Hand-over note after the visit to a service company that inspects dams.

They build and repair their own field equipment. They want a driverless tunnel inspection robot with a camera arm, to log cracks and seepage where crews now walk. They need 12 a year.

**Driving**
- Wet concrete galleries 1.5 m wide, where it must turn round on the spot. Doors are 850 mm clear.
- Parked: at most 1.2 m long and 1.3 m high. Mass: at most 160 kg.
- 1 m/s, ledges of 30 mm, and open stairheads that it must not drive over.
- Dripping water, IP54.

**Power**
- 48 V like their other machines, and four hours away from the dock at a mean draw of 400 W.
- The dock exists. Two sprung contacts, 48 mm apart and 112 mm above the floor, reach up to 150 mm in under the tail.

**Looking**
- Zoom camera, thermal camera, rangefinder and their own laser profiler (240 × 100 × 66 mm, 1.4 kg, four M5 threads at 212 × 36 mm).
- Lenses up to 1.6 m above the floor. The profiler must face wall or crown squarely, with its line along or across a crack.
- The sensor head changes over on an ISO 9409-1-50-4-M6 flange, and must later take another 1 kg of instruments.

**People and breakdowns**
- Staff may be in the gallery. The robot must stop before it touches anyone, from full speed.
- Two people must be able to pull a dead robot out.
- Battery and electronics come out with the arm in place. A failed motor, bearing or board is replaced in their own workshop.

This is premium equipment, and a lost inspection day costs them more than a good part. Even so, tooling has to pay for itself on a dozen robots a year.

# The design

## What the gallery asks of the wheels

I size the drives at the 160 kg limit. With even loads, a wheel can't be asked for more torque than its grip allows: 0.7 × 160 × 9.81 / 4 × 0.14 m = 38 N m. That covers turning on the spot.

A 30 mm ledge meets a 280 mm wheel at 38° (cos = 110/140). With all four wheels driving and even loads, the friction needed is tan(38°/2) = 0.35, which wet concrete should give.

| Choice | Option | Result |
|---|---|---|
| Running gear | Four steered wheels | A 280 × 140 tyre sweeps a 313 mm circle. Two of them beside a 280 mm battery make 906 mm: too wide for the door |
| | Tracks | They climb more than is asked, and add idlers and tensioners in grit |
| | **Four fixed wheels, skid-steered** | 728 mm over the safety edges |
| Arm | Lifting mast with pan and tilt | Can't turn the laser line about the viewing axis |
| | **Six joints** | Places the head and sets all three angles |
| Joints | Complete bought arm | Worn joints go back to its maker |
| | **Own joints round bought gears and motors** | Repairable in the customer's workshop |

Each wheel has a 48 V gearmotor of 39 N m rated and 96 N m peak, geared 35:1. At 468°/s it gives 8.17 rad/s × 0.14 m = 1.14 m/s, and the controller holds it to 1 m/s. Geared 40:1 it would have 45 N m, but only 1.0 m/s at the motor's rated speed. That leaves no reserve, and loaded tyres roll on a slightly smaller radius.

The wheel's middle stands 32 mm outside the outer bearing's middle. In a turn the tyre also scrubs sideways, at 140 mm from the axle. At three times the static load, the 25 mm axle sees 1,177 N × (32 + 0.7 × 140) / 1,534 mm³ = 100 MPa, about a third of C45's yield strength. Without the factor of three it is 33 MPa, reversing at each revolution. Even doubled by the notch at the collar, that is far below C45's fatigue strength of some 250 MPa.

## A sealed hull between the wheels

A bent aluminium channel, 324 mm wide, holds the battery low down. Inside each wall a 10 mm beam carries two wheel drives. The drain plug is the lowest point, 60 mm above the floor.

The arm's pedestal stands 150 mm behind the centre and is bolted through the hull's lips. This leaves a 320 × 420 mm hatch clear in front of it, for a 280 × 290 mm battery and a 314 × 286 mm electronics tray.

With the arm stretched sideways, 22 kg of links and head has its centre 0.62 m out. It tips with 22 × (0.62 − 0.258) = 8.0 kg m about the wheels' centre line. The other 116 kg resists with 116 × 0.258 = 30 kg m.

## Two joint sizes for six joints

Estimated masses: upper arm 7 kg, forearm 6 kg, wrist 4 kg, head 4 kg plus 1 kg of instruments. Stretched level, the shoulder holds 9.81 × (5 × 1.11 + 4 × 0.88 + 6 × 0.6 + 7 × 0.15) = 135 N m.

| Joint | Gravity asks, N m | Motor gives, N m | Brake holds, N m |
|---|---|---|---|
| Base | none on level floor | 1.8 × 101 × 0.75 = 136 | 2 × 101 = 202 |
| Shoulder | 135 | 136 | 202 |
| Elbow | 62 | 136 | 202 |
| Wrist pitch | 17 | 0.3 × 101 × 0.75 = 23 | 0.4 × 101 = 40 |
| Wrist yaw | 10 | 23 | 40 |
| Head roll | 8 | 23 | 40 |

One size throughout fails both ways. Large units in the wrist add about 1.6 kg each in gear, motor and brake alone, or 3 × 1.6 × 9.81 × 0.88 = 41 N m, which takes the shoulder to 176 N m. Small units can't hold the elbow's 62 N m.

Each joint is a cartridge: strain wave gear with its own crossed roller bearing, brake, frameless motor and two encoder rings. It slides into a cast T-shaped housing. Screwed spigots with O-rings join the links.

The upper arm is an 80 × 3 mm tube. At the shoulder's peak torque of 204 N m, its bored ends see 204,000 / 11,400 mm³ = 18 MPa in bending, apart from the pin holes.

## Wires through turning joints

All joints turn less than a full circle, so there are no slip rings. Two 48 V wires, CAN and one Ethernet pair, each 2.2 mm thick, lie side by side in a 12 mm tube through each joint; only CAN ends at the last joint's board. The Ethernet pair also gets a three-turn loop in each hub, which takes up the twist. Every length is plugged under a joint's cap.

## A cover that comes off round the arm

The shell parts beside the arm, and each half slides off after four screws. Three shells are each formed whole and sawn in two, so three moulds make six pieces. Injection tools of this size would never pay at 12 a year.

The cover only sheds water. Units on the deck are therefore sealed ones, while the battery and the open power board sit in the hull under a foam-sealed lid.

| Pieces | Material | Process, and what it asks |
|---|---|---|
| Hull, end plates, deck, skirts, waist bands, tray | 5052 | Laser and bend; one thickness per piece |
| Side beams | 6061 | Laser from plate, drilled in a jig |
| Pedestal | S235 | Laser and sawn tube, welded; top tapped afterwards |
| Hood, bands, plinth | ABS, 3 mm | Vacuum formed; leaning walls, rounded edges |
| Joint housings, elbow | A356 | Sand cast round one core; stock on the seats |
| Hubs, brake seats, stator housings, caps, cones | 6061 | Turned |
| Rotor shafts; axles | 42CrMo4; C45 | Turned, seats ground |
| Rim halves | 5052 | Spun |
| Camera box | 6061 | Milled from solid |
| Seals, pads | Foam, EPDM | Cut from sheet |

Bought: battery, gearmotors, tyres, strain wave gears, motors, brakes, encoder rings, bearings, controllers, cameras and lidar.

## Stopping, and getting a dead robot out

Stop buttons, radio stop, safety edges and rear bumper act on a safety relay. It cuts the drive power, and the spring brakes close. From 1 m/s at a friction of 0.35, the robot needs 1 / (2 × 0.35 × 9.81) = 0.146 m, plus what it covers before the brakes grip. The computers also open the relay's third circuit if something in its way comes within 600 mm at full speed, or 200 mm at low speed. Only the dock's own outline is left out, as its face may come within 150 − 118 = 32 mm of the bumper.

In a turn on the spot every side counts. A turn in 1.5 m passes the wall at (1,500 − 1,236) / 2 = 132 mm, where a 200 mm limit would stop it. The limit for turning is therefore 100 mm, with the corners held to 0.3 m/s. At a friction of 0.35, braking then takes 0.3² / (2 × 0.35 × 9.81) = 0.013 m, which leaves 0.087 / 0.3 = 0.29 s for reaction. Beside the rear corners nothing watches this limit yet: the plinth hides them from the lidar, and the rear camera looks astern.

The drop sensors sit in the bumper beam's lower flange, which leans 20°, so they meet the floor 214 mm ahead of the wheels' contact points. At the ledge's friction of 0.35, braking from 1 m/s takes 146 mm of that, which leaves 68 ms for reaction. Looking straight down, they would see only 157 mm ahead and leave 11 ms. Seen at a slant, a wet floor may cause false stops.

Four eye bolts take a rope. A held selector lifts the brakes, fed by the robot or through a rescue socket.

## Build and service order

1. Hull, beams and end plates, bonded and screwed.
2. Wheel drives, deck, pedestal, wheels, bumpers and skirts.
3. Six cartridges on the bench, then the arm from its foot to the forearm. The three wrist joints are joined on the bench and go on as one unit. Each cap closes once both neighbours are plugged.
4. Head, battery, tray, hull lid and both cover halves.

For a battery change, the front cover half, the lid and the tray come off in that order. The arm stays on.

## Check against the brief

| Target | Verdict |
|---|---|
| 850 mm door | Met: 728 mm |
| Length 1.2 m, height 1.3 m | Met: 1,052 and 1,150 mm |
| Turn in 1.5 m | To be tested: the 1,236 mm circle at the rear bumper's corners fits, and the 100 mm stop limit leaves 132 − 100 = 32 mm on each side for wandering. Beside the rear corners nothing watches that limit yet |
| 160 kg | To be tested: budget 124 kg, parts add up to an estimated 137 kg |
| 1 m/s | Met: 1.14 m/s at the motors' rated speed. Their 39 N m barely covers the 38, which rests on an assumed grip and even loads: the motors' heating in repeated turns must be tested |
| 30 mm ledge, stairheads | Ledge: to be tested on wet concrete. Stairheads: to be tested there too, with 214 − 146 = 68 mm left for reaction at full speed, and for false stops. The delays of sensor, driver and brake must be added up first: if they exceed 68 ms, full speed must come down |
| 48 V, four hours | 48 V met; 48 × 40 / 400 = 4.8 h, to be tested in use |
| IP54 | To be tested |
| Lenses at 1.6 m | Met: 699 + 820 + 118 + 135 = 1,772 mm |
| Profiler's angles | To be tested in a gallery: six joints set all three angles, but head roll has only 210° and the shoulder 200° |
| 1 kg more | To be tested: on estimated masses, the shoulder has almost nothing in hand. Links and head must be weighed before release; if they are heavier, it needs a stronger motor or lighter links |
| Tool flange, profiler | Met: four M6 on a 50 mm circle, and four M5 at 212 × 36 mm. Both cameras and the rangefinder are on the head too |
| Dock | Contacts met: 118 mm in from the bumper. Backing on, with the dock left out of the 200 mm stop limit: to be tested |
| Stop before touching anyone | **Missed as a safety function** |
| Dead robot pulled by two | To be tested: the pull must turn four 35:1 gearmotors backwards, while one of the two holds the selector |
| Battery and electronics out with the arm on | Met: 280 × 290 and 314 × 286 mm pass the 320 × 420 mm hatch; the deck's units are free once the cover is off |
| Workshop repair | Met; a motor's stator and magnet ring are replaced together with the housing and shaft they are bonded to |
| Tooling and cost | Not costed: prices for the three moulds and the casting patterns must be set against 12 a year |

The missed stop matters most. Lidar, cameras and computers have no safety rating, and the front edge stands only 4 mm proud, so it can't stop the robot before it strikes. Shared galleries need a risk assessment, and the robot a safety-rated scanner at each end, wired to the safety relay. Their place in the ends and their fields, which must also cover the moving arm and the rear corners in a turn, and still let the robot dock, have to be worked out; dripping water may trip them. The model doesn't have the scanners yet, and this holds up the release.

Also open before release:
- The small housings keep only 2 mm of wall round their gears. Its strength as cast has to be worked out at peak torque.
- No hard stops protect the arm. The controller alone must keep links, head and shell apart. The joints need stops or safety-rated limits, which aren't in the model yet.
- The bought units' ratings still need checking against their data sheets.

design.py (build123d, millimetres) builds the pieces and their assembly, and ends with product, the parts list, where each made piece names the folder of its shop programs. Its other words: bodies: what moves as one, the first standing still; joins: how the copies of a body hold; joints: a tree, each at 0 in the pose drawn; couples: gears, screws, belts and cables; rolls: how it runs on the floor; cables: drawn only; order: each copy with the way it comes from, and how far; show: about six seconds of the product at work; along: threaded on before the wire is fixed; yearly: how many are made in a year; spec: the ratings, loads, sizes and flows of such a product; drives: what moves each axis; tools: tool points with their payload. Part 1 of 5:

FILE: design.py
"""Dam gallery inspection robot: a skid-steered base under a faceted shell, a six-joint arm and a sensor head."""

from functools import cache
from math import atan2, ceil, cos, degrees, radians, sin, tan
from types import SimpleNamespace

from build123d import *


# ---------------------------------------------------------------- shell (z from the floor, -y is the front)
BODY_W, CORNER_R = 720, 60
BODY_L = 1000  # the rear end repeats the front
SKIN_T, SKIN_GAP = 2, 0.5  # skirt and waist band; each half stops this far from the middle
EDGE_BREAK = 0.3  # on the cut edges of skirt, waist band, end plates and camera box
SKIRT_LOW, SKIRT_TOP = 140, 274
WAIST_LOW, WAIST_TOP = 241, 285
APRON = [(0, 182), (55, 182), (71, 207), (241, 207), (257, 182), (296, 182)]  # the waist band's stepped edge, x and z
SIDE_SCREW_Y, SIDE_SCREW_Z = (60, 422), 258
STRIP_H, STRIP_T, STRIP_OUT = 12, 2, 6  # the strip is a safety edge, and stands proud of the skin
REAR_BUMPER, REAR_BUMPER_Z, REAR_BUMPER_SCREW_X, REAR_BUMPER_LEAD = (590, 30, 50), 166, (30, 240), (150, 155, 6)  # its lead: x, z and boot
LAMP_LOW, LAMP_H, LAMP_T, LAMP_TAIL = 222, 18, 2.5, 50
LAMP_LEAD_Y, LAMP_BOOT = 402, 8
RIM_LOW, LEDGE_Z, SHOULDER_Z, BAND_TOP, HOOD_LOW, HOOD_Z = 286, 304, 396, 411, 402, 490
COVER_T, COVER_R, BAND_R, LEDGE_R, BOND = 3, 8, 12, 11, 0.1
BAND_LAND = 1.2
COVER_DRAFT = 3  # upright walls lean in
COVER_GAP, JOINT_W, JOINT_LIP, JOINT_WEB = 2, 14, 1.5, 2.5  # the cover parts beside the arm, under a rubber T, and each half slides off
LUG_W, LUG_FOOT, LUG_H, LUG_T, LUG_Y, LUG_Z = 30, 28, 44, 3, 40, 326  # hold the halves at their joint
NOSE_HALF, SWEEP = 140, 44  # flat middle of each end, and how far its corners are swept back
HOOD_HALF, HOOD_FRONT = 228, -178
HOOD_REAR = 380
LEDGE_SCREW = (322, 476)
BEZEL_W, BEZEL_H, BEZEL_Z, BEZEL_SLOT = 112, 64, 350, (82, 30)
BEZEL_FLANGE, BEZEL_CORNER, CORNER_SCREW, CORNER_BOSS = (138, 78), (62, 33), (2.2, 9.5), 6
BEZEL_SCREW_X, CRADLE, CRADLE_T = 22.5, 33, 3  # the depth camera's seat behind the bezel, and the second camera astern
DEPTH_CAMERA, DEPTH_LENSES, DEPTH_LENS = (90, 25, 25), (-29, -6, 18, 31), 9
BEZEL_PANE, BEZEL_PANE_Z, BEZEL_LAP = (81, 29, 2), -6, 3  # a pane, bedded in sealant, closes the slot
BEZEL_FOAM, BEZEL_FOAM_ROOM = 3, 2  # between flange and band, and between pane and camera
WINDOW_CUTTER, WINDOW_RUN, WINDOW_OFF = 63, 58, 12  # a disc cutter opens the window from the side and bevels its ends
PLINTH_Z, PLINTH_HALF, PLINTH_FRONT, PLINTH_NOSE = 559, (205, 172), -10, 124
PLINTH_REAR = 360
STOP_X, STOP_Z = 210, 436  # a stop button on each rear corner of the hood, outside the shoulder's sweep
JUNCTION, JUNCTION_Y = (80, 40, 24), 335  # gathers the leads of the rear cover's controls, under its hood
LIDAR_Y, LIDAR_W, LIDAR_HOLES = -135, 65, (36, 48)
RAIL_W, RAIL_T, RAIL_NOSE, RAIL_FLANGE = 100, 4, 40, 44  # carries the lidar under the hood
RAIL_PIN, RAIL_PIN_X, RAIL_PIN_Z = (8, 20), 35, 458  # two pins in the pedestal bring it back to its place
PANEL, PANEL_HOLE = {"Main switch": (105, 348), "Brake release": (-105, 366), "Rescue socket": (-105, 326)}, 22.5  # 22 mm controls in the rear face, x and z

# ---------------------------------------------------------------- hull and frame
HULL_W, HULL_L, HULL_LOW, HULL_T, HULL_BEND = 324, 784, 64, 4, 5
HULL_TOP, HULL_LIP = 294, 34
END_SCREW_X, END_SCREW_Z = 60, (83, 222)
BEAM_T, BEAM_LOW, BEAM_TOP = 10, 76, 236
BEAM_X = HULL_W / 2 - HULL_T - BEAM_T / 2
CROSS_L, CROSS_H = 2 * BEAM_X - BEAM_T - 2, 30  # a bar that ties each end plate to the floor
BEAM_SCREW = (205, (100, 212))
DECK_T, DECK_BEND, DECK_L, DECK_LOW = 3, 4, 988, 244
DECK_W, DECK_Z = BODY_W - 4 * SKIN_T, HULL_TOP + DECK_T
ARCH_GAP = 4  # the deck's flanges let the wheels out
LIP_X, DECK_SCREW_Y = HULL_W / 2 + 22, (270, 370)
DECK_WAYS = [(-100, 275), (100, 275), (0, 330), (315, 55), (165, 425)]  # grommets
HATCH, HATCH_Y, HATCH_T = (320, 420), -174, 3  # tray and battery lift out here, in front of the pedestal
HATCH_SEAL, HATCH_PITCH, HATCH_END_SCREW = (10, 6), 132, (62, 232)  # foam, width and thickness
SPACER_D, SPACER_H = 14, 4  # set the squeeze of that foam, and carry the cover's ledge
TRAY_W, TRAY_L, TRAY_T, TRAY_Y, TRAY_SCREW_Y = 314, 286, 3, -197, (-300, -94)  # it ends short of the battery's plugs
BATTERY, BATTERY_Y, BATTERY_STEP = (280, 290, 157), -123, (70, 60)  # its plugs stand in the step, and pull straight up through the hatch
SOCKET_X, PACK_SOCKET = {"minus": -115, "plus": -60, "control": 60, "charge": 115}, (36, 30, 8)
GRIP_X, GRIP_Y, GRIP_WELL, GRIP_BAR = 52, -10, (80, 120, 48), (20, 12)  # two recessed handles over its centre of mass
CHOCK_L, CHOCK_FOOT, CHOCK_H, CHOCK_T, CHOCK_GAP = 150, 50, 30, 3, 1.5  # four angles on the floor locate it
PAD_T, PAD_SQUEEZE, CUSHION, CUSHION_X = 3, 0.4, (24, 180, 8), 112  # rubber under it, and foam under the tray that holds it down
BUMPER_L, BUMPER_H, BUMPER_D, BUMPER_T, BUMPER_Z, BUMPER_PAD = 580, 60, 32, 2, 190, 4
BUMPER_Y, BUMPER_PAD_X = BODY_L / 2 - 2 * SKIN_T - BUMPER_PAD, 120
EYE_X, EYE_Z = 115, 120  # to tow and lash the robot by
STAY_HALF, STAY_FOOT, STAY_H, STAY_T, STAY_SCREW_X = 75, 40, 44, 4, (52, 100)
DROP_X, DROP_TILT, GLAND_X, GLAND_Z = 265, 20, (30, 60), 256  # the bumper beam's lower flange leans, so that its drop sensors look ahead
CONTACT_X, CONTACT_Z, CONTACT_BLOCK, CONTACT_SCREW_X = 24, 112, (150, 28, 40), 62
CONTACT_TIGHT, CONTACT_WAY, CONTACT_WASHER = 0.09, 26, (6.4, 18, 1.6)  # washer ISO 7093 M6
ARM_Y = 150
POST_W, POST_WALL, POST_BASE, POST_TOP, POST_BOLT_Y = 120, 4, (392, 150, 6), (210, 160, 10), 60
SEAL_T = 6  # foam under the arm plate, squeezed to 4
PLATE_Z, ARM_PLATE, PLATE_SCREW = 563, (248, 190, 8), (88, 64)
FOOT_D, FOOT_FLANGE, FOOT_H, FOOT_CIRCLE = 150, 6, 40, 132
GUSSET, GUSSET_T, GUSSET_Y = (110, 100), 4, 46  # one toward each bolt
PLUG_X, PLUG, PLUG_Z = 96, (40, 44, 30), 14
PLUG_WAY_X, PLUG_WAY, PLUG_STROKE = 85, 10, 11  # its cable slides in a slot as it is plugged
SOCKET_FACE, SOCKET_THREAD, SOCKET_COLLAR = 58, 10, (15, 3)  # the M12 socket on a spot face of the foot

# ---------------------------------------------------------------- wheel drives (z outward from the hull's side)
WHEEL_D, TYRE_W, WHEEL_X = 280, 140, 258
AXLE_Y = 315
TREAD_N, TREAD_DEPTH = 22, 6
WHEEL_Z = WHEEL_X - HULL_W / 2
TYRE_GRIP = 1  # on the radius and on each bead: the rim halves squeeze the tyre
RIM_D, RIM_LIP, RIM_DEPTH, RIM_T, RIM_BEND, RIM_BORE, WHEEL_CIRCLE = 152, 176, 58, 3, 4, 40, 72
CLAMP_RING = (50, 94, 4)  # steel under the wheel's screws
CARRIER_D, CARRIER_T, CARRIER_CIRCLE, CARRIER_PILOT, NOSE_D, NOSE_END = 146, 10, 128, 106, 60, 81
CARRIER_RING, CARRIER_GROOVE = (108, 2), (3, 1.5)  # O-ring against the hull: bore and cord; its groove
WHEEL_BEARING, WHEEL_BEARING_Z = (25, 47, 12), (10, 58)  # 6005
BEARING_SPACER = (25.3, 31)  # bore and outside: it stands between the inner rings
AXLE_FLANGE, AXLE_END, AXLE_COLLAR, AXLE_TIP = (96, 10), 20, 30, -36
KEY_W, KEY_L, KEY_Z, KEY_DEPTH = 6, 25, -19, 3.5  # DIN 6885 A 6 x 6 x 25
GEARMOTOR_D, GEARMOTOR_FLANGE, GEARMOTOR_CIRCLE, GEARMOTOR_PILOT, GEARMOTOR_L = 80, (104, 8), 92, 50, 142

# ---------------------------------------------------------------- arm
# Each joint's z runs from its seam into the housing
LARGE = SimpleNamespace(
    name="Large", barrel=118, length=165, neck=110, neck_at=88, neck_out=80, blend=5, wall=5.5,
    seat=96, spigot=18, neck_screw=5, neck_screw_l=16, hub_bore=82, hub_rim=102, hub_face=12,
    cap_seat=110, gear=110, gear_z=(18, 38), gear_circle=102, out_ring=88, out_bore=63, out_thread=12, flex=62, hub_circle=72, wave_z=(14, 26),
    screw=4, screws=12, gear_screw_l=40, hub_screws=16, hub_screw_l=16, hub_pin=(4, 12), seat_end=44, shoulder=49, ring=94, ring_end=64,
    bearing=(25, 37, 7), input_seal=35, brake=(74, 14), brake_plate=32, brake_circle=66, brake_screw=3, brake_screw_l=20,
    motor=85, gap=52, rotor_bore=36, stator_z=(67, 93), cup=92, cup_end=105, post=40, boss=78, web=8,
    board=90, flat=36, lead=2.2, lead_hole=7, lead_r=34, way_r=34, motor_plug=(31, 5.08), coil=28,
    play=0.08, tight=0.04, rated=140, peak=204, speed=180)
SMALL = SimpleNamespace(
    name="Small", barrel=84, length=122, neck=72, neck_at=64, neck_out=54, blend=3, wall=5.5,  # the barrel keeps a wall of 2 round the reducer
    seat=60, spigot=12, neck_screw=3, neck_screw_l=12, hub_bore=49, hub_rim=72, hub_face=9,
    cap_seat=76, gear=80, gear_z=(13, 29), gear_circle=74, out_ring=59, out_bore=30, out_thread=6.5, flex=43, hub_circle=40, wave_z=(16, 24.5),
    screw=3, screws=6, gear_screw_l=30, hub_screws=8, hub_screw_l=12, hub_pin=(3, 10), seat_end=33, shoulder=37, ring=66, ring_end=48,
    bearing=(20, 27, 4), input_seal=26, brake=(49, 11), brake_plate=24.5, brake_circle=45, brake_screw=2.5, brake_screw_l=16,
    motor=50, gap=30, rotor_bore=24, stator_z=(50, 68), cup=56, cup_end=76, post=26, boss=56, web=6,
    board=62, flat=25, lead=1.5, lead_hole=5, lead_r=22, way_r=31, motor_plug=(26.9, 3), coil=20,
    play=0.05, tight=0.03, rated=22, peak=36, speed=180)  # rated: the motor's 0.3 N m x 101 x 0.75
SEAM, NECK_SCREWS, GEAR_RATIO = 1, 6, 101  # a 100:1 gear with its flexspline held gives 101
SLIP, TIGHT, BONDED = 0.04, 0.02, 0.06  # on the diameter: a pilot, a press fit, a bonded seat
PILOT_H, HUB_PILOT_H, WAVE_WASHER, SEAL_W = 2, 1.5, 0.6, 4
NOSE_WALL, FLEX_RELIEF = 3, 0.8  # a brake seat keeps off the flexspline: a slim nose round its seal, and a relief over the diaphragm
SPIGOT_PIN, SPIGOT_PIN_Z, SPIGOT_PIN_OUT, NOTCH_DEPTH = (3, 8), -2.6, 2, 4.5  # each spigot fits its neck one way only
STACK_PIN, STACK_PIN_HOLE = (3, 10), 3.1  # clocks brake seat and stator housing in the casting
SHAFT_BORE, SHAFT_END, SHAFT_STEP = 16, 19, 2.5  # the step is that beside each bearing
FLATS_OVER, FLATS_L, DISC_PLAY = 0.6, 12, 0.08  # four flats, this much wider than the bearing seat, drive the brake disc and let it slide
TUBE_BORE, TUBE_SEAT, TUBE_FLANGE, TUBE_THREAD, TUBE_END = 12, 16, (19, 1.5), (14, 0.5), 16.5  # an XT30 plug passes the cable tube
TUBE_BEARING = (15, 21, 4)  # 6702: carries the tube's free end in the encoder hub
ENCODER_HUB, ENCODER_HUB_Z, SET_SCREW = 27, (0.5, 5.5), (3, 4)  # this z and the next two count from the stator housing's end
MOTOR_RING, MOTOR_RING_Z = (33, 40), (9, 12.5)  # both joint sizes have the same two rings
OUTPUT_RING, OUTPUT_RING_Z, OUTPUT_TRACKS = 31, (10.2, 13.6), (16, 29)  # its steel cup shields the tracks from the motor's ring
READ_R = {"MOTOR": sum(MOTOR_RING) / 4, "OUT": sum(OUTPUT_TRACKS) / 4}  # each read head lies over the middle of its ring
CAP_T, CAP_WALL, CAP_SPIGOT, CAP_GAP, CORD = 6, 3.4, 7, 0.5, 1.5
ORING_DEPTH, ORING_W, ORING_IN = 1.2, 2, 2.6  # under each cap, and this far from the end of each spigot
BOARD_BORE, BOARD_T, BOARD_CIRCLE, BOARD_POST = 15, 1.6, 48, 15  # cables pass a board's flat into the neck
LEAD_ANGLES, LEAD_WAY = (80, 278), 7  # motor and brake leads come up through the board here, to a plug each
BRAKE_LEAD, BRAKE_WAY, BRAKE_GROOVE = 2, 6.5, (9, 1.6)  # the brake's lead and plug leave through the stator housing's side, and pass the stator in a groove outside
BRIDGE_ANGLE, BRAKE_PLUG = 120, (7.5, -13)
BOARD_PAD, BOARD_PAD_ARC = (22, 36), 62  # gap pad under a large joint's bridge: radii and angle
BUS_ANGLE, BUS_PLUG, BUS_PITCH, CAN_PLUG = 240, (23.8, 5.9), 5, (16.6, 9.6)  # the board's two sockets each for 48 V and CAN, outward and to each side
BUS_WIRE = 2.2  # fine-stranded FEP: a wire of 1.5 mm2, the CAN pair, or the head's line, which is one Ethernet pair
LANES = {"plus": -3.6, "minus": -1.2, "CAN": 1.2, "line": 3.6}  # loose, side by side in each tube
COIL_TURNS, COIL_PITCH, COIL_Z = 3, 2.3, -3  # the line's twist loop in each hub
COUPLER, COUPLER_X, COUPLER_CLIP = (10, 6, 5), 14, (8, 2)  # the line is plugged under each cap; the clip's diameter and thickness
NECK_STOCK, CORE_R, SUNK_IN = 2.5, 2, 0.3
UPPER_ARM, FOREARM = 425, 395
UPPER_TUBE, FORE_TUBE, TUBE_WALL, TUBE_LAP = 80, 60, 3, 25
LAP_WALL, LAP_GAP, LAP_PIN = 2.5, 0.1, (4, 6)  # each tube's ends are bored, and a pin clocks each cone while the adhesive cures
UPPER_CONE, FORE_CONE, WRIST_CONE = 36, 70, 20
ELBOW_OUT, ELBOW_R = 76, 57
ELBOW_CORE = LARGE.seat - 2 * NECK_STOCK  # one size right through, so that both seats are bored from full stock, down to a shoulder
TOOL_L = 42
TOOL_REGISTER, TOOL_RECESS, TOOL_CIRCLE, PIN_HOLE = 63, 31.5, 50, 6.02  # ISO 9409-1-50-4-M6
SHOULDER_ANGLE, FOREARM_ANGLE, WRIST_ANGLE = 40, 199, 16  # parked: upper arm, forearm and J5, from +y toward +z

# ---------------------------------------------------------------- head (from the flange's centre, with the product's axes)
BOX_W, BOX_H, BOX_X, BOX_LOW, BOX_NEAR = 176, 138, -18, 66, -44
BOX_DEPTH, BOX_WALL, BOX_FLOOR, BOX_CORNER, LID_T, GASKET_T, GASKET_SQUEEZE = 80, 6, 8, 11, 4, 1, 0.2
LID_GLANDS, LID_GLAND_Y = (-22, 20), -8  # on the lid, whose y points down
PROFILER_GLANDS, PROFILER_GLAND_Y = (-14, 12), 36
BRACKET_T, BRACKET_BEND, BRACKET_W, BRACKET_FOOT = 6, 9, 70, 56
BRACKET_SCREWS = [(x, y) for x in (-26, -44) for y in (-22, 22)]
CHEEK_W, CHEEK_LOW = 42, 30
PROFILER, PROFILER_X, PROFILER_OVER, PROFILER_PLUGS, PROFILER_PLUG_L = (240, 100, 66), -16, 26, (-40, 8), 34
SHELF, SHELF_Y, SHELF_SCREW, PROFILER_SCREW = (232, 62, 4), -6, (60, 18), (106, 18)
FINDER, FINDER_Y, FINDER_SCREWS = (70, 46, 28), -36, (12, 62)  # rangefinder: length, height, width; its screws from the box's rim
ZOOM_AT, THERMAL_AT, ZOOM_PORT, THERMAL_PORT, PANE_LAP, PANE_T = (sum(LID_GLANDS) / 2, 0), (60, 30), 80, 22, 5, 3  # in the box's far face
LENS_PANE, LENS_HOOD, LENS_FOAM = 38, (33, 44, 48), (26, 32, 3.5)  # the hood parts the lens's pane from the lamp's: bore, nose, flange
LAMP_BOARD, LAMP_BOARD_BORE, LAMP_CIRCLE, LAMP_POST, LAMP_PLUG = 92, 36, 82, 40, (-52, 38)  # the socket's angle and radius
CAMERA_POSTS, CAMERA_POST, CAMERA_PLATE = (70, 50), 60, (156, 118, 3)
ZOOM_SCREW_Y, THERMAL_SCREW_Y, HEAT_PAD, HEAT_PAD_X = 14, 9, (30, 40, 11), -56
DESICCANT, DESICCANT_AT = (30, 40, 8), (57, -14)
HEAD_HUB, HEAD_HUB_AT, HEAD_HUB_SCREW = (70, 24, 30), (ZOOM_AT[0], -47), 25
TOOL_SEAL, TOOL_RECESS_H = (18, 9), 6.5  # foam round the connector, bore and thickness

# ---------------------------------------------------------------- electrics: width, length, height, and x, y of each copy
DRIVER_X, FUSE_X, FUSE_WAY = 60, 66, 12  # a fuse holder's two outlets lie this far to each side
TRAY_UNITS = {
    "Wheel driver": ((170, 90, 36), [(DRIVER_X, -245), (DRIVER_X, -149)]),
    "Tray socket": ((160, 26, 22), [(DRIVER_X, -325), (DRIVER_X, -69)]),
    "Contactor": ((66, 44, 44), [(-62, -120)]),
    "Main fuse": ((70, 26, 22), [(-100, -75)]),
}
TRAY_PLUG_H, TRAY_PLUG_NOSE, TRAY_PLUG_KEY, TRAY_PLUG_SCREW_X = 24, (110, 18, 14), 5, 62  # all leads from the hull end in a front and a rear plug
DECK_UNITS = {
    "Computer": ((140, 180, 62), [(-274, -90), (274, -90)]),
    "Arm controller": ((130, 170, 70), [(265, 310)]),
    "Network switch": ((110, 76, 32), [(-258, 150)]),
    "Radio router": ((110, 90, 30), [(-262, 330)]),
    "Safety relay": ((100, 45, 60), [(255, 130)]),
    "Radio stop": ((100, 40, 30), [(265, 424)]),
    "Converter": ((100, 58, 26), [(-52, 410), (52, 410)]),
    "Fuse holder": ((70, 26, 22), [(-FUSE_X, 343), (FUSE_X, 343)]),
}
EAR, EAR_T = 12, 3  # each unit is screwed down from above by its two ears
POWER_BOARD, POWER_AT, POWER_HOLES, STANDOFF = (110, 130), (-88, -268), (100, 120), 12
POWER_PLUGS = {"front wheels": (2, -50), "arm": (42, -22), "converters": (42, 4), "rear wheels": (14, 50)}
POWER_STUDS, STUD_PIN, STUD_PIN_PITCH = {"minus": (-42, -42), "plus": (-22, -42), "main": (44, 27), "drive": (44, 45)}, 1.85, 4.435  # M5 terminals for cable lugs
FUSE_IN, FUSE_PEG, PLUG_PITCH = 18, 2.4, 7.2  # ATO fuse holders; XT60 plugs

# ---------------------------------------------------------------- screws
PITCH = {2.5: 0.45, 3: 0.5, 4: 0.7, 5: 0.8, 6: 1, 8: 1.25, 12: 1.5, 16: 1.5}
CLEAR = {2.2: 2.4, 2.5: 2.9, 3: 3.4, 4: 4.5, 5: 5.5, 6: 6.6, 8: 9}
CAP_HEAD = {2.5: (4.5, 2), 3: (5.5, 2.5), 4: (7, 3), 5: (8.5, 4), 6: (10, 5), 8: (13, 6)}  # head, key
CLINCH = {4: (5.4, 7.9), 5: (6.4, 8.7), 6: (8.7, 11)}  # hole, body
CLINCH_H = {4: 2, 5: 2, 6: 4}
STUD = {STANDOFF: 4, BOARD_POST: 4, CAMERA_POST: 4, SMALL.post: 5, LARGE.post: 5, LAMP_POST: 5}  # of each standoff; the longer ones pass a board
STANDOFF_FLATS = 5.5
SUNK = 2.24  # ISO 10642 head, in diameters


# ================================================================ sketches and features
def half_section(*corners):
    """The half section of a round piece. A corner is (diameter, z), or (diameter, z, chamfer)."""
    spots, points = [Vector(c[0] / 2, c[1]) for c in corners], []
    for i, (corner, at) in enumerate(zip(corners, spots)):
        beside = spots[i - 1], spots[(i + 1) % len(spots)]
        points += [at + (other - at).normalized() * corner[2] for other in beside] if len(corner) > 2 else [at]
    with BuildSketch(Plane.XZ) as sketch:
        Polygon(*points, align=None)
    return sketch.sketch


def ring_section(bore, outside, low, high, edge=0.3):
    return half_section((bore, low, edge), (outside, low, edge), (outside, high, edge), (bore, high, edge))


def bent_section(plane, corners, t, r):
    """Sheet of thickness t along a line of corners, lying on the line's left, with bends of inside radius r."""
    spots = [Vector(*c) for c in corners]
    ways = [(b - a).normalized() for a, b in zip(spots, spots[1:])]
    lefts = [Vector(-w.Y, w.X) for w in ways]
    inner = [spots[0] + lefts[0] * t, *(p + (a + b) * (t / (1 + a.dot(b))) for p, a, b in zip(spots[1:], lefts, lefts[1:])), spots[-1] + lefts[-1] * t]
    with BuildSketch(plane) as sketch:
        Polygon(*spots, *inner[::-1], align=None)
        for i, (a, b) in enumerate(zip(ways, ways[1:]), 1):
            turns_left = a.cross(b).Z > 0
            for at, radius in ((spots[i], r + t * turns_left), (inner[i], r + t * (not turns_left))):
                fillet(sketch.vertices().sort_by_distance(at)[0], radius)
    return sketch.sketch


def plate_sketch(w, l, r=0, at=(0, 0), plane=Plane.XY):
    with BuildSketch(plane) as sketch:
        with Locations(at):
            RectangleRounded(w, l, r) if r else Rectangle(w, l)
    return sketch.sketch


def outline_sketch(points, plane=Plane.XY):
    with BuildSketch(plane) as sketch:
        Polygon(*points, align=None)
    return sketch.sketch


def facing(at, way, x=None):
    """A place whose z points out of a face."""
    return Plane(at, z_dir=way, x_dir=x).location


def on_circle(d, count, z, way=1, start=0):
    return [Rot(0, 0, start + 360 * i / count) * facing((d / 2, 0, z), (0, 0, way), (1, 0, 0)) for i in range(count)]


def round_neck(d, z):
    """The radial screws of a neck or spigot."""
    return [Rot(0, 0, 360 * (i + 0.5) / NECK_SCREWS) * facing((d / 2, 0, z), (1, 0, 0), (0, 0, 1)) for i in range(NECK_SCREWS)]


def four(x, y):
    return [(sx * x, sy * y) for sy in (-1, 1) for sx in (-1, 1)]


def upward(spots, z, way=1):
    return [facing((x, y, z), (0, 0, way), (1, 0, 0)) for x, y in spots]


def lifted(places, by):
    return [p * Pos(0, 0, by) for p in places]


def drill(places, d, depth, over=0.0):
    """Plain holes, each down its place's z."""
    with Locations(*[p * Pos(0, 0, over) for p in places]):
        Cylinder(d / 2, depth + over, align=(Align.CENTER, Align.CENTER, Align.MAX), mode=Mode.SUBTRACT)


def drill_sunk(places, size, depth):
    """Clearance holes for countersunk screws."""
    head, d = SUNK * size, CLEAR[size]
    with BuildPart() as tool:
        revolve(half_section((0, 1), (head + 2, 1), (d, (d - head) / 2), (d, -depth), (0, -depth)), Axis.Z)
    with Locations(*places):
        add(tool.part, mode=Mode.SUBTRACT)


def tap_blind(places, size, depth):
    """Blind threads: the tap drill runs three pitches deeper and ends in its point."""
    core, floor = round(size - PITCH[size], 1), depth + 3 * PITCH[size]
    with BuildPart() as tool:
        revolve(half_section((0, 0), (size, 0), (size, -depth), (core, -depth), (core, -floor), (0, -floor - 0.3 * core)), Axis.Z)
    with Locations(*places):
        add(tool.part, mode=Mode.SUBTRACT)


def drill_blind(places, d, depth):
    """Plain holes that end in the drill's point."""
    with BuildPart() as tool:
        revolve(half_section((0, 0), (d, 0), (d, -depth), (0, -depth - 0.3 * d)), Axis.Z)
    with Locations(*places):
        add(tool.part, mode=Mode.SUBTRACT)


def faceted(facets, low, inset, r=COVER_R):
    """A convex body over z = low. Each facet is three points on its right side, and is mirrored to the left."""
    with BuildPart() as core:
        with Locations((0, 0, low - 2 * r)):
            Box(2 * BODY_W, 2 * BODY_L, 400, align=(Align.CENTER, Align.CENTER, Align.MIN))
        for points in facets:
            for side in (1, -1):
                a, b, c = [Vector(side * x, y, z) for x, y, z in points]
                normal = (b - a).cross(c - a).normalized()
                normal = normal if normal.Z > 0 else -normal
                if side > 0 or abs(normal.X) > 1e-6:
                    split(bisect_by=Plane(a - normal * r, z_dir=normal), keep=Keep.BOTTOM)
        offset(amount=r - inset, kind=Kind.ARC)
    return core.part


# ================================================================ shell
LEAN = tan(radians(COVER_DRAFT))
WALL_X, WALL_Y = [size / 2 - 0.5 - LEAN * (SHOULDER_Z - RIM_LOW) for size in (BODY_W, BODY_L)]  # where the band's walls meet the hood
FACE_Y = WALL_Y + LEAN * (SHOULDER_Z - BEZEL_Z)
BEZEL_PLACE = Pos(0, -FACE_Y, BEZEL_Z) * Rot(90 - COVER_DRAFT, 0, 0)
PANEL_PLACES = {name: Pos(x, WALL_Y + LEAN * (SHOULDER_Z - z), z) * Rot(COVER_DRAFT - 90, 0, 0) for name, (x, z) in PANEL.items()}
ENDS = [Location(), Rot(0, 0, 180)]
CORNER_SCREWS = upward(four(*BEZEL_CORNER), 0)
RAIL_TOP = HOOD_Z - COVER_T - BOND
RAIL_PINS = [facing((s * RAIL_PIN_X, ARM_Y - POST_W / 2, RAIL_PIN_Z), (0, -1, 0)) for s in (-1, 1)]
REAR_BUMPER_SCREWS = [facing((s * x, 2 * SKIN_T - BODY_L / 2, REAR_BUMPER_Z), (0, 1, 0)) for s in (-1, 1) for x in REAR_BUMPER_SCREW_X]
REAR_BUMPER_BOOT = facing((-REAR_BUMPER_LEAD[0], 2 * SKIN_T - BODY_L / 2, REAR_BUMPER_LEAD[1]), (0, 1, 0))
SIDE_SCREWS = [facing((s * BODY_W / 2, -y, SIDE_SCREW_Z), (s, 0, 0)) for s in (-1, 1) for y in SIDE_SCREW_Y]
LUG_X = WALL_X + LEAN * (SHOULDER_Z - DECK_Z) - COVER_T - 0.05
LUG_PLACES = [Pos(s * LUG_X, ARM_Y + y, DECK_Z) * Rot(0, 0, 90 - 90 * s) for y in (-LUG_Y, LUG_Y) for s in (-1, 1)]
LUG_HOLE = Rot(0, -COVER_DRAFT, 0) * facing((0, 0, LUG_Z - DECK_Z), (1, 0, 0))
LUG_SCREWS = [p * LUG_HOLE * Pos(0, 0, COVER_T + 0.05) for p in LUG_PLACES]
LIDAR_SCREWS = [(x, LIDAR_Y + y) for x, y in four(LIDAR_HOLES[0] / 2, LIDAR_HOLES[1] / 2)]
POST_GAP = (POST_TOP[0] + 12, POST_TOP[1] + 12)  # the shell keeps clear of the pedestal
LIDAR_GAP = LIDAR_W + 2


def slopes(lift):
    """The hood's facets: middle and corner of each end, and the side."""
    z, top, out = SHOULDER_Z + lift, HOOD_Z + lift, []
    for end, crest in ((-1, HOOD_FRONT), (1, HOOD_REAR)):
        out += [[(0, end * WALL_Y, z), (NOSE_HALF, end * WALL_Y, z), (NOSE_HALF, crest, top)],
                [(NOSE_HALF, end * WALL_Y, z), (WALL_X, end * (WALL_Y - SWEEP), z), (NOSE_HALF, crest, top)]]
    return out + [[(WALL_X, 0, z), (WALL_X, 1, z), (HOOD_HALF, 0, top)], [(0, 0, top), (1, 0, top), (0, 1, top)]]


def stop_place(side):
    """On a rear corner facet of the hood."""
    a, b, c = map(Vector, slopes(0)[3])
    out = (c - a).cross(b - a).normalized()
    y = a.Y - (out.X * (STOP_X - a.X) + out.Z * (STOP_Z - a.Z)) / out.Y
    return facing((side * STOP_X, y, STOP_Z), (side * out.X, out.Y, out.Z))


STOP_PLACES = [stop_place(side) for side in (-1, 1)]


@cache
def hood_body(inset):
    return faceted(slopes(0), SHOULDER_Z - 10, inset)


@cache
def band_body(inset):
    """The upper band as a solid: a rounded rim, and over its ledge the swept walls and the start of the hood's slopes."""
    down = SHOULDER_Z - RIM_LOW
    walls = [[(WALL_X, 0, SHOULDER_Z), (WALL_X, 1, SHOULDER_Z), (WALL_X + LEAN * down, 0, RIM_LOW)]]
    for end in (-1, 1):
        crease, foot = (NOSE_HALF, end * WALL_Y, SHOULDER_Z), (NOSE_HALF, end * (WALL_Y + LEAN * down), RIM_LOW)
        walls += [[crease, foot, (0, end * WALL_Y, SHOULDER_Z)], [crease, foot, (WALL_X, end * (WALL_Y - SWEEP), SHOULDER_Z)]]
    crown = [[(0, 0, BAND_TOP + 14), (1, 0, BAND_TOP + 14), (0, 1, BAND_TOP + 14)]]
    lifted = [[tuple(Vector(p) + normal * (COVER_T + BOND)) for p in points] for points in slopes(0)[:-1]
              for normal in [max((s * (Vector(points[1]) - Vector(points[0])).cross(Vector(points[2]) - Vector(points[0])).normalized() for s in (1, -1)), key=lambda v: v.Z)]]
    with BuildPart() as upper:
        add(faceted(walls + lifted + crown, RIM_LOW, inset, BAND_R))
        split(bisect_by=Plane.XY.offset(LEDGE_Z - LEDGE_R - 1), keep=Keep.TOP)
    with BuildPart() as body:
        grow = LEAN * 10 - inset
        extrude(plate_sketch(BODY_W + 2 * grow, BODY_L + 2 * grow, CORNER_R + grow, plane=Plane.XY.offset(RIM_LOW - 10)), LEDGE_Z - inset - RIM_LOW + 10, taper=COVER_DRAFT)
        fillet(body.edges().group_by(Axis.Z)[-1], LEDGE_R - inset)
        add(upper.part)
    return body.part


@cache
def plinth_body(inset):
    low, top = PLINTH_HALF
    knee, crest = (90, PLINTH_FRONT + 22, PLINTH_Z - 23), PLINTH_FRONT + 60
    nose = (PLINTH_NOSE, PLINTH_FRONT, HOOD_Z)
    return faceted([[(0, PLINTH_FRONT, HOOD_Z), nose, knee],
                    [(0, *knee[1:]), knee, (0, crest, PLINTH_Z)],
                    [nose, knee, (low, PLINTH_FRONT + 18, HOOD_Z)],
                    [(low, 0, HOOD_Z), (low, 1, HOOD_Z), (top, 0, PLINTH_Z)],
                    [(0, PLINTH_REAR, HOOD_Z), (1, PLINTH_REAR, HOOD_Z), (0, PLINTH_REAR - 45, PLINTH_Z)],
                    [(0, 0, PLINTH_Z), (1, 0, PLINTH_Z), (0, 1, PLINTH_Z)]], HOOD_Z, inset)


@cache
def whole_hood():
    with BuildPart() as hood:
        add(hood_body(0))
        add(hood_body(COVER_T), mode=Mode.SUBTRACT)
        split(bisect_by=Plane.XY.offset(HOOD_LOW), keep=Keep.TOP)
        extrude(plate_sketch(*POST_GAP, 8, (0, ARM_Y), Plane.XY.offset(HOOD_Z)), 10, both=True, mode=Mode.SUBTRACT)
        drill(STOP_PLACES, PANEL_HOLE, COVER_T + 1, 1)
        extrude(plate_sketch(LIDAR_GAP, LIDAR_GAP, 7, (0, LIDAR_Y), Plane.XY.offset(HOOD_Z)), 10, both=True, mode=Mode.SUBTRACT)
    return hood.part


def band_opening():
    """The band's upper edge, which laps the hood: routed upright, so that it keeps a land."""
    with BuildSketch(Plane.XY.offset(BAND_TOP)) as opening:
        Rectangle(BODY_W, BODY_L)
        for points in slopes(0)[:-1]:
            for side in (1, -1):
                a, b, c = [Vector(side * x, y, z) for x, y, z in points]
                normal = max((s * (b - a).cross(c - a).normalized() for s in (1, -1)), key=lambda v: v.Z)
                out = Vector(normal.X, normal.Y)
                edge = Vector(a.X, a.Y) + out.normalized() * (((a.Z - BAND_TOP) * normal.Z + BOND + BAND_LAND) / out.length)
                if side > 0 or abs(normal.X) > 1e-6:
                    split(bisect_by=Plane(edge, z_dir=out), keep=Keep.BOTTOM)
        fillet(opening.vertices(), 8)
    return opening.sketch


@cache
def whole_band():
    with BuildPart() as band:
        add(band_body(0))
        add(band_body(COVER_T), mode=Mode.SUBTRACT)
        split(bisect_by=Plane.XY.offset(RIM_LOW), keep=Keep.TOP)
        split(bisect_by=Plane.XY.offset(BAND_TOP), keep=Keep.BOTTOM)
        extrude(band_opening(), -2 * COVER_T, mode=Mode.SUBTRACT)
        drill(upward(four(*LEDGE_SCREW), LEDGE_Z) + LUG_SCREWS, CLEAR[6], COVER_T + 1, 1)  # room for the ABS to grow
        drill(PANEL_PLACES.values(), PANEL_HOLE, COVER_T + 1, 1)
        drill([end * BEZEL_PLACE * p for end in ENDS for p in CORNER_SCREWS], CLEAR[2.2], COVER_T + 1, 1)
        with BuildSketch(Plane.XY.offset(BEZEL_Z)) as window, GridLocations(0, 2 * (FACE_Y + WINDOW_OFF), 1, 2):
            SlotCenterToCenter(WINDOW_RUN, WINDOW_CUTTER)
        extrude(window.sketch, BEZEL_H / 2, both=True, mode=Mode.SUBTRACT)
    return band.part


@cache
def whole_plinth():
    with BuildPart() as plinth:
        add(plinth_body(0))
        add(plinth_body(COVER_T), mode=Mode.SUBTRACT)
        split(bisect_by=Plane.XY.offset(HOOD_Z + BOND), keep=Keep.TOP)
        extrude(plate_sketch(*POST_GAP, 8, (0, ARM_Y), Plane.XY.offset(PLINTH_Z)), 10, both=True, mode=Mode.SUBTRACT)
    return plinth.part


def cover_half(shell, end):
    """Each shell is formed whole and sawn apart beside the arm."""
    with BuildPart() as half:
        add(shell)
        split(bisect_by=Plane((0, ARM_Y + end * COVER_GAP / 2, 0), z_dir=(0, end, 0)), keep=Keep.TOP)
    return half.part


def make_front_hood():
    return cover_half(whole_hood(), -1)


def make_rear_hood():
    return cover_half(whole_hood(), 1)


def make_front_band():
    return cover_half(whole_band(), -1)


def make_rear_band():
    return cover_half(whole_band(), 1)


def make_front_plinth():
    return cover_half(whole_plinth(), -1)


def make_rear_plinth():
    return cover_half(whole_plinth(), 1)


def cover_section(grow):
    """The cover's outline at its joint, grown all round."""
    cut, layers = Plane.XZ.offset(-ARM_Y), []
    for body, low, high in ((band_body(0), RIM_LOW - 10, BAND_TOP), (hood_body(0), HOOD_LOW, PLATE_Z), (plinth_body(0), HOOD_LOW, PLATE_Z)):
        face = cut.to_local_coords(section(body, cut))
        with BuildSketch() as layer:
            add(face)
            with Locations((0, (low + high) / 2)):
                Rectangle(2 * BODY_W, high - low, mode=Mode.INTERSECT)
            offset(amount=grow)
        layers.append(layer.sketch)
    with BuildSketch(Plane.XZ) as outline:
        add(layers)
        with Locations((ARM_PLATE[0] / 2 + 2, RIM_LOW + 1)):
            Rectangle(BODY_W, BODY_W, align=Align.MIN, mode=Mode.INTERSECT)
    return outline.sketch


def make_joint_strip():
    """Bonded to the rear half; the front half slides under its lip and squeezes its web."""
    over, outside, inside = [cover_section(grow) for grow in (JOINT_LIP, 0, -COVER_T)]
    with BuildPart() as strip:
        extrude(over - outside, JOINT_W / 2, both=True)
        extrude(outside - inside, JOINT_WEB / 2, both=True)
    return strip.part


def make_cover_lug():
    with BuildPart() as lug:
        extrude(bent_section(Plane.XZ, [(-LUG_FOOT, 0), (0, 0), (-LEAN * LUG_H, LUG_H)], LUG_T, LUG_T), LUG_W / 2, both=True)
        drill([LUG_HOLE], CLINCH[5][0], LUG_T)
    return lug.part


def make_lidar_rail():
    """Bonded under the hood, it takes the lidar's weight and heat. Its flange rides onto the pedestal's pins as the cover closes."""
    post = ARM_Y - POST_W / 2
    with BuildPart() as rail:
        extrude(bent_section(Plane.YZ, [(post, RAIL_TOP - RAIL_FLANGE), (post, RAIL_TOP), (LIDAR_Y - RAIL_NOSE, RAIL_TOP)], RAIL_T, RAIL_T + 1), RAIL_W / 2, both=True)
        drill(upward(LIDAR_SCREWS, RAIL_TOP), CLEAR[3] - 0.2, RAIL_T)
        drill(upward([(0, LIDAR_Y)], RAIL_TOP), 16, RAIL_T)
        drill(lifted(RAIL_PINS, RAIL_T), RAIL_PIN[0] + 0.1, RAIL_T)
    return rail.part


def wrap_section(inset, t, z):
    """Half of the body's outline, round the front end."""
    x, y = BODY_W / 2 - inset, BODY_L / 2 - inset
    return bent_section(Plane.XY.offset(z), [(-x, -SKIN_GAP), (-x, -y), (x, -y), (x, -SKIN_GAP)], t, CORNER_R - inset - t)


def lamp_lead(side):
    return facing((side * (BODY_W / 2 - SKIN_T), -LAMP_LEAD_Y, LAMP_LOW + LAMP_H / 2), (side, 0, 0))


def edges_broken(blank, t):
    """A piece of sheet t thick, with its outline chamfered on both sides."""
    with BuildPart() as piece:
        add(blank)
        skins = [f for f in piece.faces() if f.area > t * f.outer_wire().length]
        rims = [e for f in skins for e in f.outer_wire().edges()]
        chamfer([e for e in rims if rims.count(e) == 1], EDGE_BREAK)
    return piece.part


def skirt_blank():
    with BuildPart() as skirt:
        extrude(wrap_section(SKIN_T, SKIN_T, SKIRT_LOW), SKIRT_TOP - SKIRT_LOW, dir=(0, 0, 1))
        drill(SIDE_SCREWS, CLEAR[5] + 1, 3 * SKIN_T)
        drill([lamp_lead(s) for s in (-1, 1)], LAMP_BOOT, SKIN_T)
    return skirt.part


def rear_skirt_blank():
    with BuildPart() as skirt:
        add(skirt_blank())
        drill(REAR_BUMPER_SCREWS, CLEAR[5], SKIN_T)
        drill([REAR_BUMPER_BOOT], REAR_BUMPER_LEAD[2], SKIN_T)
    return skirt.part


def make_skirt():
    return edges_broken(skirt_blank(), SKIN_T)


def make_rear_skirt():
    return edges_broken(rear_skirt_blank(), SKIN_T)


def make_rear_bumper():
    """Foam with a switching strip, on a rail. It meets a leg or a wall before the controls do."""
    length, height, depth = REAR_BUMPER
    with BuildPart() as bumper:
        extrude(plate_sketch(length, height, 0, (0, REAR_BUMPER_Z), Plane.XZ.offset(BODY_L / 2 - SKIN_T)), depth)
        fillet(bumper.edges().group_by(Axis.Y)[0], 12)
        drill(lifted(REAR_BUMPER_SCREWS, -SKIN_T), 5, 10)
        with Locations(REAR_BUMPER_BOOT * Pos(0, 0, 1)):
            Cylinder(REAR_BUMPER_LEAD[2] / 2, SKIN_T + 1, align=(Align.CENTER, Align.CENTER, Align.MAX))
    return bumper.part


def waist_band_blank():
    edge = [(-x, z) for x, z in APRON[:0:-1]] + APRON[1:]
    with BuildPart() as waist:
        extrude(wrap_section(0, SKIN_T, WAIST_LOW), WAIST_TOP - WAIST_LOW, dir=(0, 0, 1))
        extrude(outline_sketch([*edge, (edge[-1][0], WAIST_LOW), (edge[0][0], WAIST_LOW)], Plane.XZ.offset(BODY_L / 2)), SKIN_T, dir=(0, 1, 0))
        drill(SIDE_SCREWS, CLEAR[5] + 1, SKIN_T)
    return waist.part


def make_waist_band():
    return edges_broken(waist_band_blank(), SKIN_T)


def make_edge_strip():
    with BuildPart() as strip:
        extrude(wrap_section(SKIN_T - STRIP_OUT, STRIP_OUT + SKIN_T + STRIP_T, SKIRT_LOW - 3), STRIP_H, dir=(0, 0, 1))
        extrude(wrap_section(SKIN_T, SKIN_T, SKIRT_LOW), STRIP_H, dir=(0, 0, 1), mode=Mode.SUBTRACT)
    return strip.part


def corner_lamp(side):
    x, y = BODY_W / 2 - SKIN_T + LAMP_T, BODY_L / 2 - SKIN_T + LAMP_T
    line = [(side * (APRON[-1][0] + 1), -y), (side * x, -y), (side * x, CORNER_R + LAMP_TAIL - BODY_L / 2)]
    with BuildPart() as lamp:
        extrude(bent_section(Plane.XY.offset(LAMP_LOW), line[::side], LAMP_T, CORNER_R - SKIN_T), LAMP_H, dir=(0, 0, 1))
        with Locations(lamp_lead(side)):  # the lead's moulded boot fills the hole in the skirt
            Cylinder(LAMP_BOOT / 2, SKIN_T + 1, align=(Align.CENTER, Align.CENTER, Align.MAX))
    return lamp.part


def make_right_lamp():
    return corner_lamp(1)


def make_left_lamp():
    return corner_lamp(-1)


def make_bezel():
    """Fills the band's window from behind. z points out of the face; the depth camera sits in the cradle."""
    w, h = BEZEL_W / 2 - 9, BEZEL_H / 2 - 4
    back, (screw, length) = COVER_T + BEZEL_FOAM_ROOM, CORNER_SCREW  # four screws draw its bosses to the band's inside, and the flange onto the foam
    waisted = [(-w, -h), (-24, -h), (-19, 6 - h), (19, 6 - h), (24, -h), (w, -h), (w, h), (24, h), (19, h - 6), (-19, h - 6), (-24, h), (-w, h)]
    with BuildPart() as bezel:
        extrude(plate_sketch(BEZEL_W - 1, BEZEL_H - 1, 2), -back)
        extrude(plate_sketch(*BEZEL_FLANGE, 5, plane=Plane.XY.offset(-back)), -2.5)
        with Locations(*lifted(CORNER_SCREWS, -length)):
            Cylinder(CORNER_BOSS / 2, length - COVER_T - 0.05, align=(Align.CENTER, Align.CENTER, Align.MIN))
        drill(CORNER_SCREWS, round(0.8 * screw, 1), length)
        extrude(outline_sketch(waisted), 2, dir=(0, 0, -1), mode=Mode.SUBTRACT)
        extrude(plate_sketch(70, 29, plane=Plane.XY.offset(-back)), back - CRADLE - CRADLE_T)
        extrude(plate_sketch(DEPTH_CAMERA[0] + 2, DEPTH_CAMERA[1] + 0.6, plane=Plane.XY.offset(-CRADLE)), CRADLE - back - 2.5, mode=Mode.SUBTRACT)
        extrude(plate_sketch(*BEZEL_SLOT, 2), BEZEL_PANE_Z, mode=Mode.SUBTRACT)
        extrude(bezel_port(), -back - 2.5, mode=Mode.SUBTRACT)
        drill(upward([(s * BEZEL_SCREW_X, 0) for s in (-1, 1)], -CRADLE - CRADLE_T, -1), CLEAR[3], CRADLE_T)
    return bezel.part


def bezel_port(play=0):
    return plate_sketch(*(size - 2 * BEZEL_LAP - play for size in BEZEL_SLOT), 2)


def make_bezel_gasket():
    """Closed-cell foam, all round the band's window."""
    with BuildPart() as gasket:
        extrude(plate_sketch(*BEZEL_FLANGE, 5), BEZEL_FOAM)
        extrude(plate_sketch(BEZEL_W, BEZEL_H, 2), BEZEL_FOAM, mode=Mode.SUBTRACT)
        drill(lifted(CORNER_SCREWS, BEZEL_FOAM), CORNER_BOSS, BEZEL_FOAM)
    return gasket.part


def make_lens_mask():
    """Foam behind the pane: it keeps the projector's light out of the depth camera's lenses."""
    with BuildPart() as mask:
        extrude(bezel_port(0.4), BEZEL_FOAM)
        drill(upward([(x, 0) for x in DEPTH_LENSES], BEZEL_FOAM), DEPTH_LENS, BEZEL_FOAM)
    return mask.part


# ================================================================ hull and frame
DRIVES = [facing((s * HULL_W / 2, y, WHEEL_D / 2), (s, 0, 0), (0, 1, 0)) for y in (-AXLE_Y, AXLE_Y) for s in (-1, 1)]
CARRIER_SCREWS = on_circle(CARRIER_CIRCLE, 4, 0, start=45)
BEAM_SCREWS = [facing((s * HULL_W / 2, e * BEAM_SCREW[0], z), (s, 0, 0)) for s in (-1, 1) for e in (-1, 1) for z in BEAM_SCREW[1]]
DECK_SCREWS = [(s * LIP_X, y) for s in (-1, 1) for y in DECK_SCREW_Y]
POST_BOLTS = [(x, ARM_Y + y) for x, y in four(LIP_X, POST_BOLT_Y)]
END_Y = HULL_L / 2 + HULL_T
END_SCREWS = [facing((s * BEAM_X, -END_Y, z), (0, -1, 0)) for s in (-1, 1) for z in END_SCREW_Z]
CROSS_SCREWS = [facing((s * END_SCREW_X, -END_Y, END_SCREW_Z[0]), (0, -1, 0)) for s in (-1, 1)]
STAY_SCREWS = [facing((s * STAY_SCREW_X[1], -END_Y, BUMPER_Z), (0, -1, 0)) for s in (-1, 1)]
BUMPER_SCREWS = [facing((s * STAY_SCREW_X[0], -BUMPER_Y, BUMPER_Z), (0, -1, 0)) for s in (-1, 1)]
BUMPER_FLANGE = Pos(0, -BUMPER_Y, BUMPER_Z - BUMPER_H / 2) * Rot(-DROP_TILT, 0, 0)  # y runs down the leaning flange
DROP_PLACES = [BUMPER_FLANGE * p for p in upward([(s * DROP_X, 20) for s in (-1, 1)], 0, -1)]
END_GLANDS = [facing((s * x, -END_Y, GLAND_Z), (0, -1, 0)) for s in (-1, 1) for x in GLAND_X]
EYES = [facing((s * EYE_X, -END_Y, EYE_Z), (0, -1, 0), (1, 0, 0)) for s in (-1, 1)]
FLOOR_Z = HULL_LOW + HULL_T
BATTERY_Z = FLOOR_Z + CHOCK_T + PAD_T - PAD_SQUEEZE
CHOCKS = [Pos(0, BATTERY_Y, FLOOR_Z) * Rot(0, 0, 90 * i) * Pos(0, -BATTERY[1 - i % 2] / 2 - CHOCK_GAP - CHOCK_T, 0) for i in range(4)]
DRAIN = (100, 100)
HATCH_SIDE_SCREWS = [(s * LIP_X, HATCH_Y + (i - 1.5) * HATCH_PITCH) for s in (-1, 1) for i in range(4)]

HATCH_END_SCREWS = [(x, HATCH_Y + y) for x, y in four(*HATCH_END_SCREW)]
TRAY_SCREWS = [(s * BEAM_X, y) for s in (-1, 1) for y in TRAY_SCREW_Y]
TRAY_Z = BEAM_TOP + TRAY_T


def ear_holes(size):
    """Two screws, or four in a long unit."""
    w, l, _ = size
    return four((w - EAR) / 2, l / 2 - 20) if l > 100 else [(s * (w - EAR) / 2, 0) for s in (-1, 1)]


def unit_screws(units):
    return [(x + u, y + v) for size, spots in units.values() for x, y in spots for u, v in ear_holes(size)]


POWER_POSTS = [(POWER_AT[0] + x, POWER_AT[1] + y) for x, y in four(POWER_HOLES[0] / 2, POWER_HOLES[1] / 2)]


def make_hull():
    """A channel with two lips. Beams, end plates and deck are bedded on it in elastic adhesive and screwed, tight against water."""
    x, under = HULL_W / 2, HULL_TOP - HULL_T
    with BuildPart() as hull:
        extrude(bent_section(Plane.XZ, [(-x - HULL_LIP, under), (-x, under), (-x, HULL_LOW), (x, HULL_LOW), (x, under), (x + HULL_LIP, under)], HULL_T, HULL_BEND), HULL_L / 2, both=True)
        drill(DRIVES, CARRIER_PILOT + 0.4, HULL_T)
        drill([d * p for d in DRIVES for p in CARRIER_SCREWS] + BEAM_SCREWS, CLEAR[8], HULL_T)
        drill(upward(DECK_SCREWS + HATCH_SIDE_SCREWS, HULL_TOP), CLINCH[5][0], HULL_T)
        drill(upward(POST_BOLTS, HULL_TOP), CLEAR[8], HULL_T)
        drill(upward([DRAIN], FLOOR_Z), 12, HULL_T)
    return hull.part


CONTACT_SCREWS = [facing((s * CONTACT_SCREW_X, -END_Y, CONTACT_Z), (0, -1, 0)) for s in (-1, 1)]
CONTACT_SPOTS = [facing((s * CONTACT_X, -END_Y, CONTACT_Z), (0, -1, 0)) for s in (-1, 1)]


def end_plate(rear):
    with BuildPart() as plate:
        x, lip = HULL_W / 2, HULL_TOP - HULL_T - HULL_BEND
        right = [(x, HULL_LOW), (x, lip), (x + HULL_BEND, lip + HULL_BEND), (x + HULL_BEND, HULL_TOP)]
        extrude(outline_sketch(right + [(-px, pz) for px, pz in right[::-1]], Plane.XZ.offset(HULL_L / 2)), HULL_T, dir=(0, -1, 0))
        fillet(plate.edges().filter_by(Axis.Y).group_by(Axis.Z)[0], HULL_BEND + HULL_T)
        drill(END_SCREWS + CROSS_SCREWS, CLEAR[5], HULL_T)
        drill(STAY_SCREWS, CLINCH[6][0], HULL_T)
        drill(END_GLANDS, 12, HULL_T)
        drill(EYES, CLEAR[8], HULL_T)
        if rear:
            drill(CONTACT_SCREWS, CLINCH[5][0], HULL_T)
            drill(CONTACT_SPOTS, CONTACT_WAY, HULL_T)
    return plate.part


def make_front_plate():
    return edges_broken(end_plate(False), HULL_T)


def make_rear_plate():
    return edges_broken(end_plate(True), HULL_T)


def make_side_beam():
    """Carries the two drives of one side. It stands on x = 0."""
    face = Pos(BEAM_T / 2 - HULL_W / 2, 0, 0)
    with BuildPart() as beam:
        extrude(plate_sketch(HULL_L, BEAM_TOP - BEAM_LOW, 0, (0, (BEAM_TOP + BEAM_LOW) / 2), Plane.YZ), BEAM_T / 2, both=True)
        for y in (-94, 94):
            extrude(plate_sketch(164, 100, 20, (y, 150), Plane.YZ), BEAM_T, both=True, mode=Mode.SUBTRACT)
        drill([face * d for d in DRIVES[1::2]], CARRIER_PILOT + 2, BEAM_T)
        drill([face * d * p for d in DRIVES[1::2] for p in CARRIER_SCREWS] + [face * p for p in BEAM_SCREWS[4:]], 8, BEAM_T)
        tap_blind([facing((0, e * HULL_L / 2, z), (0, e, 0)) for e in (-1, 1) for z in END_SCREW_Z], 5, 12)
        tap_blind(upward([(0, y) for y in TRAY_SCREW_Y], BEAM_TOP), 5, 12)
    return beam.part


def make_cross_bar():
    with BuildPart() as bar:
        extrude(plate_sketch(CROSS_L, CROSS_H), BEAM_T)
        drill(upward([(s * END_SCREW_X, 0) for s in (-1, 1)], BEAM_T), 5, BEAM_T)
    return bar.part


def make_deck():
    """Closes the hull, covers the wheels and carries the shell."""
    x, flange = DECK_W / 2, BODY_L / 2 - CORNER_R - 2
    with BuildPart() as deck:
        extrude(bent_section(Plane.XZ, [(x, DECK_LOW), (x, DECK_Z), (-x, DECK_Z), (-x, DECK_LOW)], DECK_T, DECK_BEND), flange, both=True)
        with BuildSketch(Plane.XY.offset(HULL_TOP)) as ends:  # they follow the cover's wall, beyond a relief at each flange
            RectangleRounded(DECK_W - 4, DECK_L, CORNER_R - 6)
            with GridLocations(DECK_W, 0, 2, 1):
                Rectangle(2 * (DECK_BEND + DECK_T + 2), 2 * (flange + DECK_T), mode=Mode.SUBTRACT)
        extrude(ends.sketch, DECK_T)
        extrude(plate_sketch(*HATCH, 4, (0, HATCH_Y), Plane.XY.offset(HULL_TOP)), DECK_T, mode=Mode.SUBTRACT)
        drill(lifted(DRIVES, (DECK_W - HULL_W) / 2), WHEEL_D + 2 * ARCH_GAP, DECK_T)
        drill([e * p for e in ENDS for p in SIDE_SCREWS], CLINCH[5][0], 2 * SKIN_T + DECK_T)
        drill(upward(four(*LEDGE_SCREW) + HATCH_END_SCREWS, DECK_Z), CLINCH[5][0], DECK_T)
        drill(upward(DECK_SCREWS + HATCH_SIDE_SCREWS, DECK_Z), CLEAR[5] + 1, DECK_T)
        drill(upward(POST_BOLTS, DECK_Z), CLEAR[8] + 1, DECK_T)
        drill(upward(unit_screws(DECK_UNITS), DECK_Z), CLINCH[4][0], DECK_T)
        drill(upward(DECK_WAYS, DECK_Z), 40, DECK_T)
    return deck.part


def make_hull_lid():
    with BuildPart() as lid:
        extrude(plate_sketch(2 * LIP_X + 24, 2 * HATCH_END_SCREW[1] + 20, 10, (0, HATCH_Y)), HATCH_T)
        drill(upward(HATCH_SIDE_SCREWS + HATCH_END_SCREWS, HATCH_T), CLEAR[5] + 1, HATCH_T)
    return lid.part


def make_hull_seal():
    """Closed-cell foam under the lid, inside its screws."""
    (w, l), (band, t) = HATCH, HATCH_SEAL
    with BuildPart() as seal:
        extrude(plate_sketch(w + 4 + 2 * band, l + 4 + 2 * band, 6 + band), t)
        extrude(plate_sketch(w + 4, l + 4, 6), t, mode=Mode.SUBTRACT)
    return seal.part


def make_tray():
    with BuildPart() as tray:
        extrude(plate_sketch(TRAY_W, TRAY_L, 10, (0, TRAY_Y)), TRAY_T)
        with BuildSketch() as notches, Locations(*[(x + 5 * x / BEAM_X, y) for x, y in TRAY_SCREWS]):
            SlotCenterToCenter(11, CLEAR[5])
        extrude(notches.sketch, TRAY_T, mode=Mode.SUBTRACT)
        drill(upward(unit_screws(TRAY_UNITS), TRAY_T), CLINCH[4][0], TRAY_T)
        drill(upward(POWER_POSTS, TRAY_T), 3, TRAY_T)
    return tray.part


def make_battery_chock():
    """Its foot lies under the battery."""
    with BuildPart() as chock:
        extrude(bent_section(Plane.YZ, [(0, CHOCK_H), (0, 0), (CHOCK_FOOT, 0)], CHOCK_T, CHOCK_T), CHOCK_L / 2, both=True)
    return chock.part


def make_battery_pad():
    with BuildPart() as pad:
        extrude(plate_sketch(CHOCK_L - 10, CHOCK_FOOT - 12, 4), PAD_T)
    return pad.part


def make_battery_cushion():
    with BuildPart() as cushion:
        extrude(plate_sketch(*CUSHION[:2], 4), CUSHION[2])
    return cushion.part


def make_bumper_stay():
    x, y = STAY_HALF, BUMPER_T - BUMPER_Y
    line = [(-x - STAY_FOOT, -END_Y - STAY_T), (-x, -END_Y - STAY_T), (-x, y), (x, y), (x, -END_Y - STAY_T), (x + STAY_FOOT, -END_Y - STAY_T)]
    with BuildPart() as stay:
        extrude(bent_section(Plane.XY.offset(BUMPER_Z), line, STAY_T, STAY_T), STAY_H / 2, both=True)
        drill(STAY_SCREWS, CLEAR[6] + 0.6, 0, STAY_T)
        drill([p * Pos(0, 0, -BUMPER_T) for p in BUMPER_SCREWS], CLINCH[6][0], STAY_T)
    return stay.part
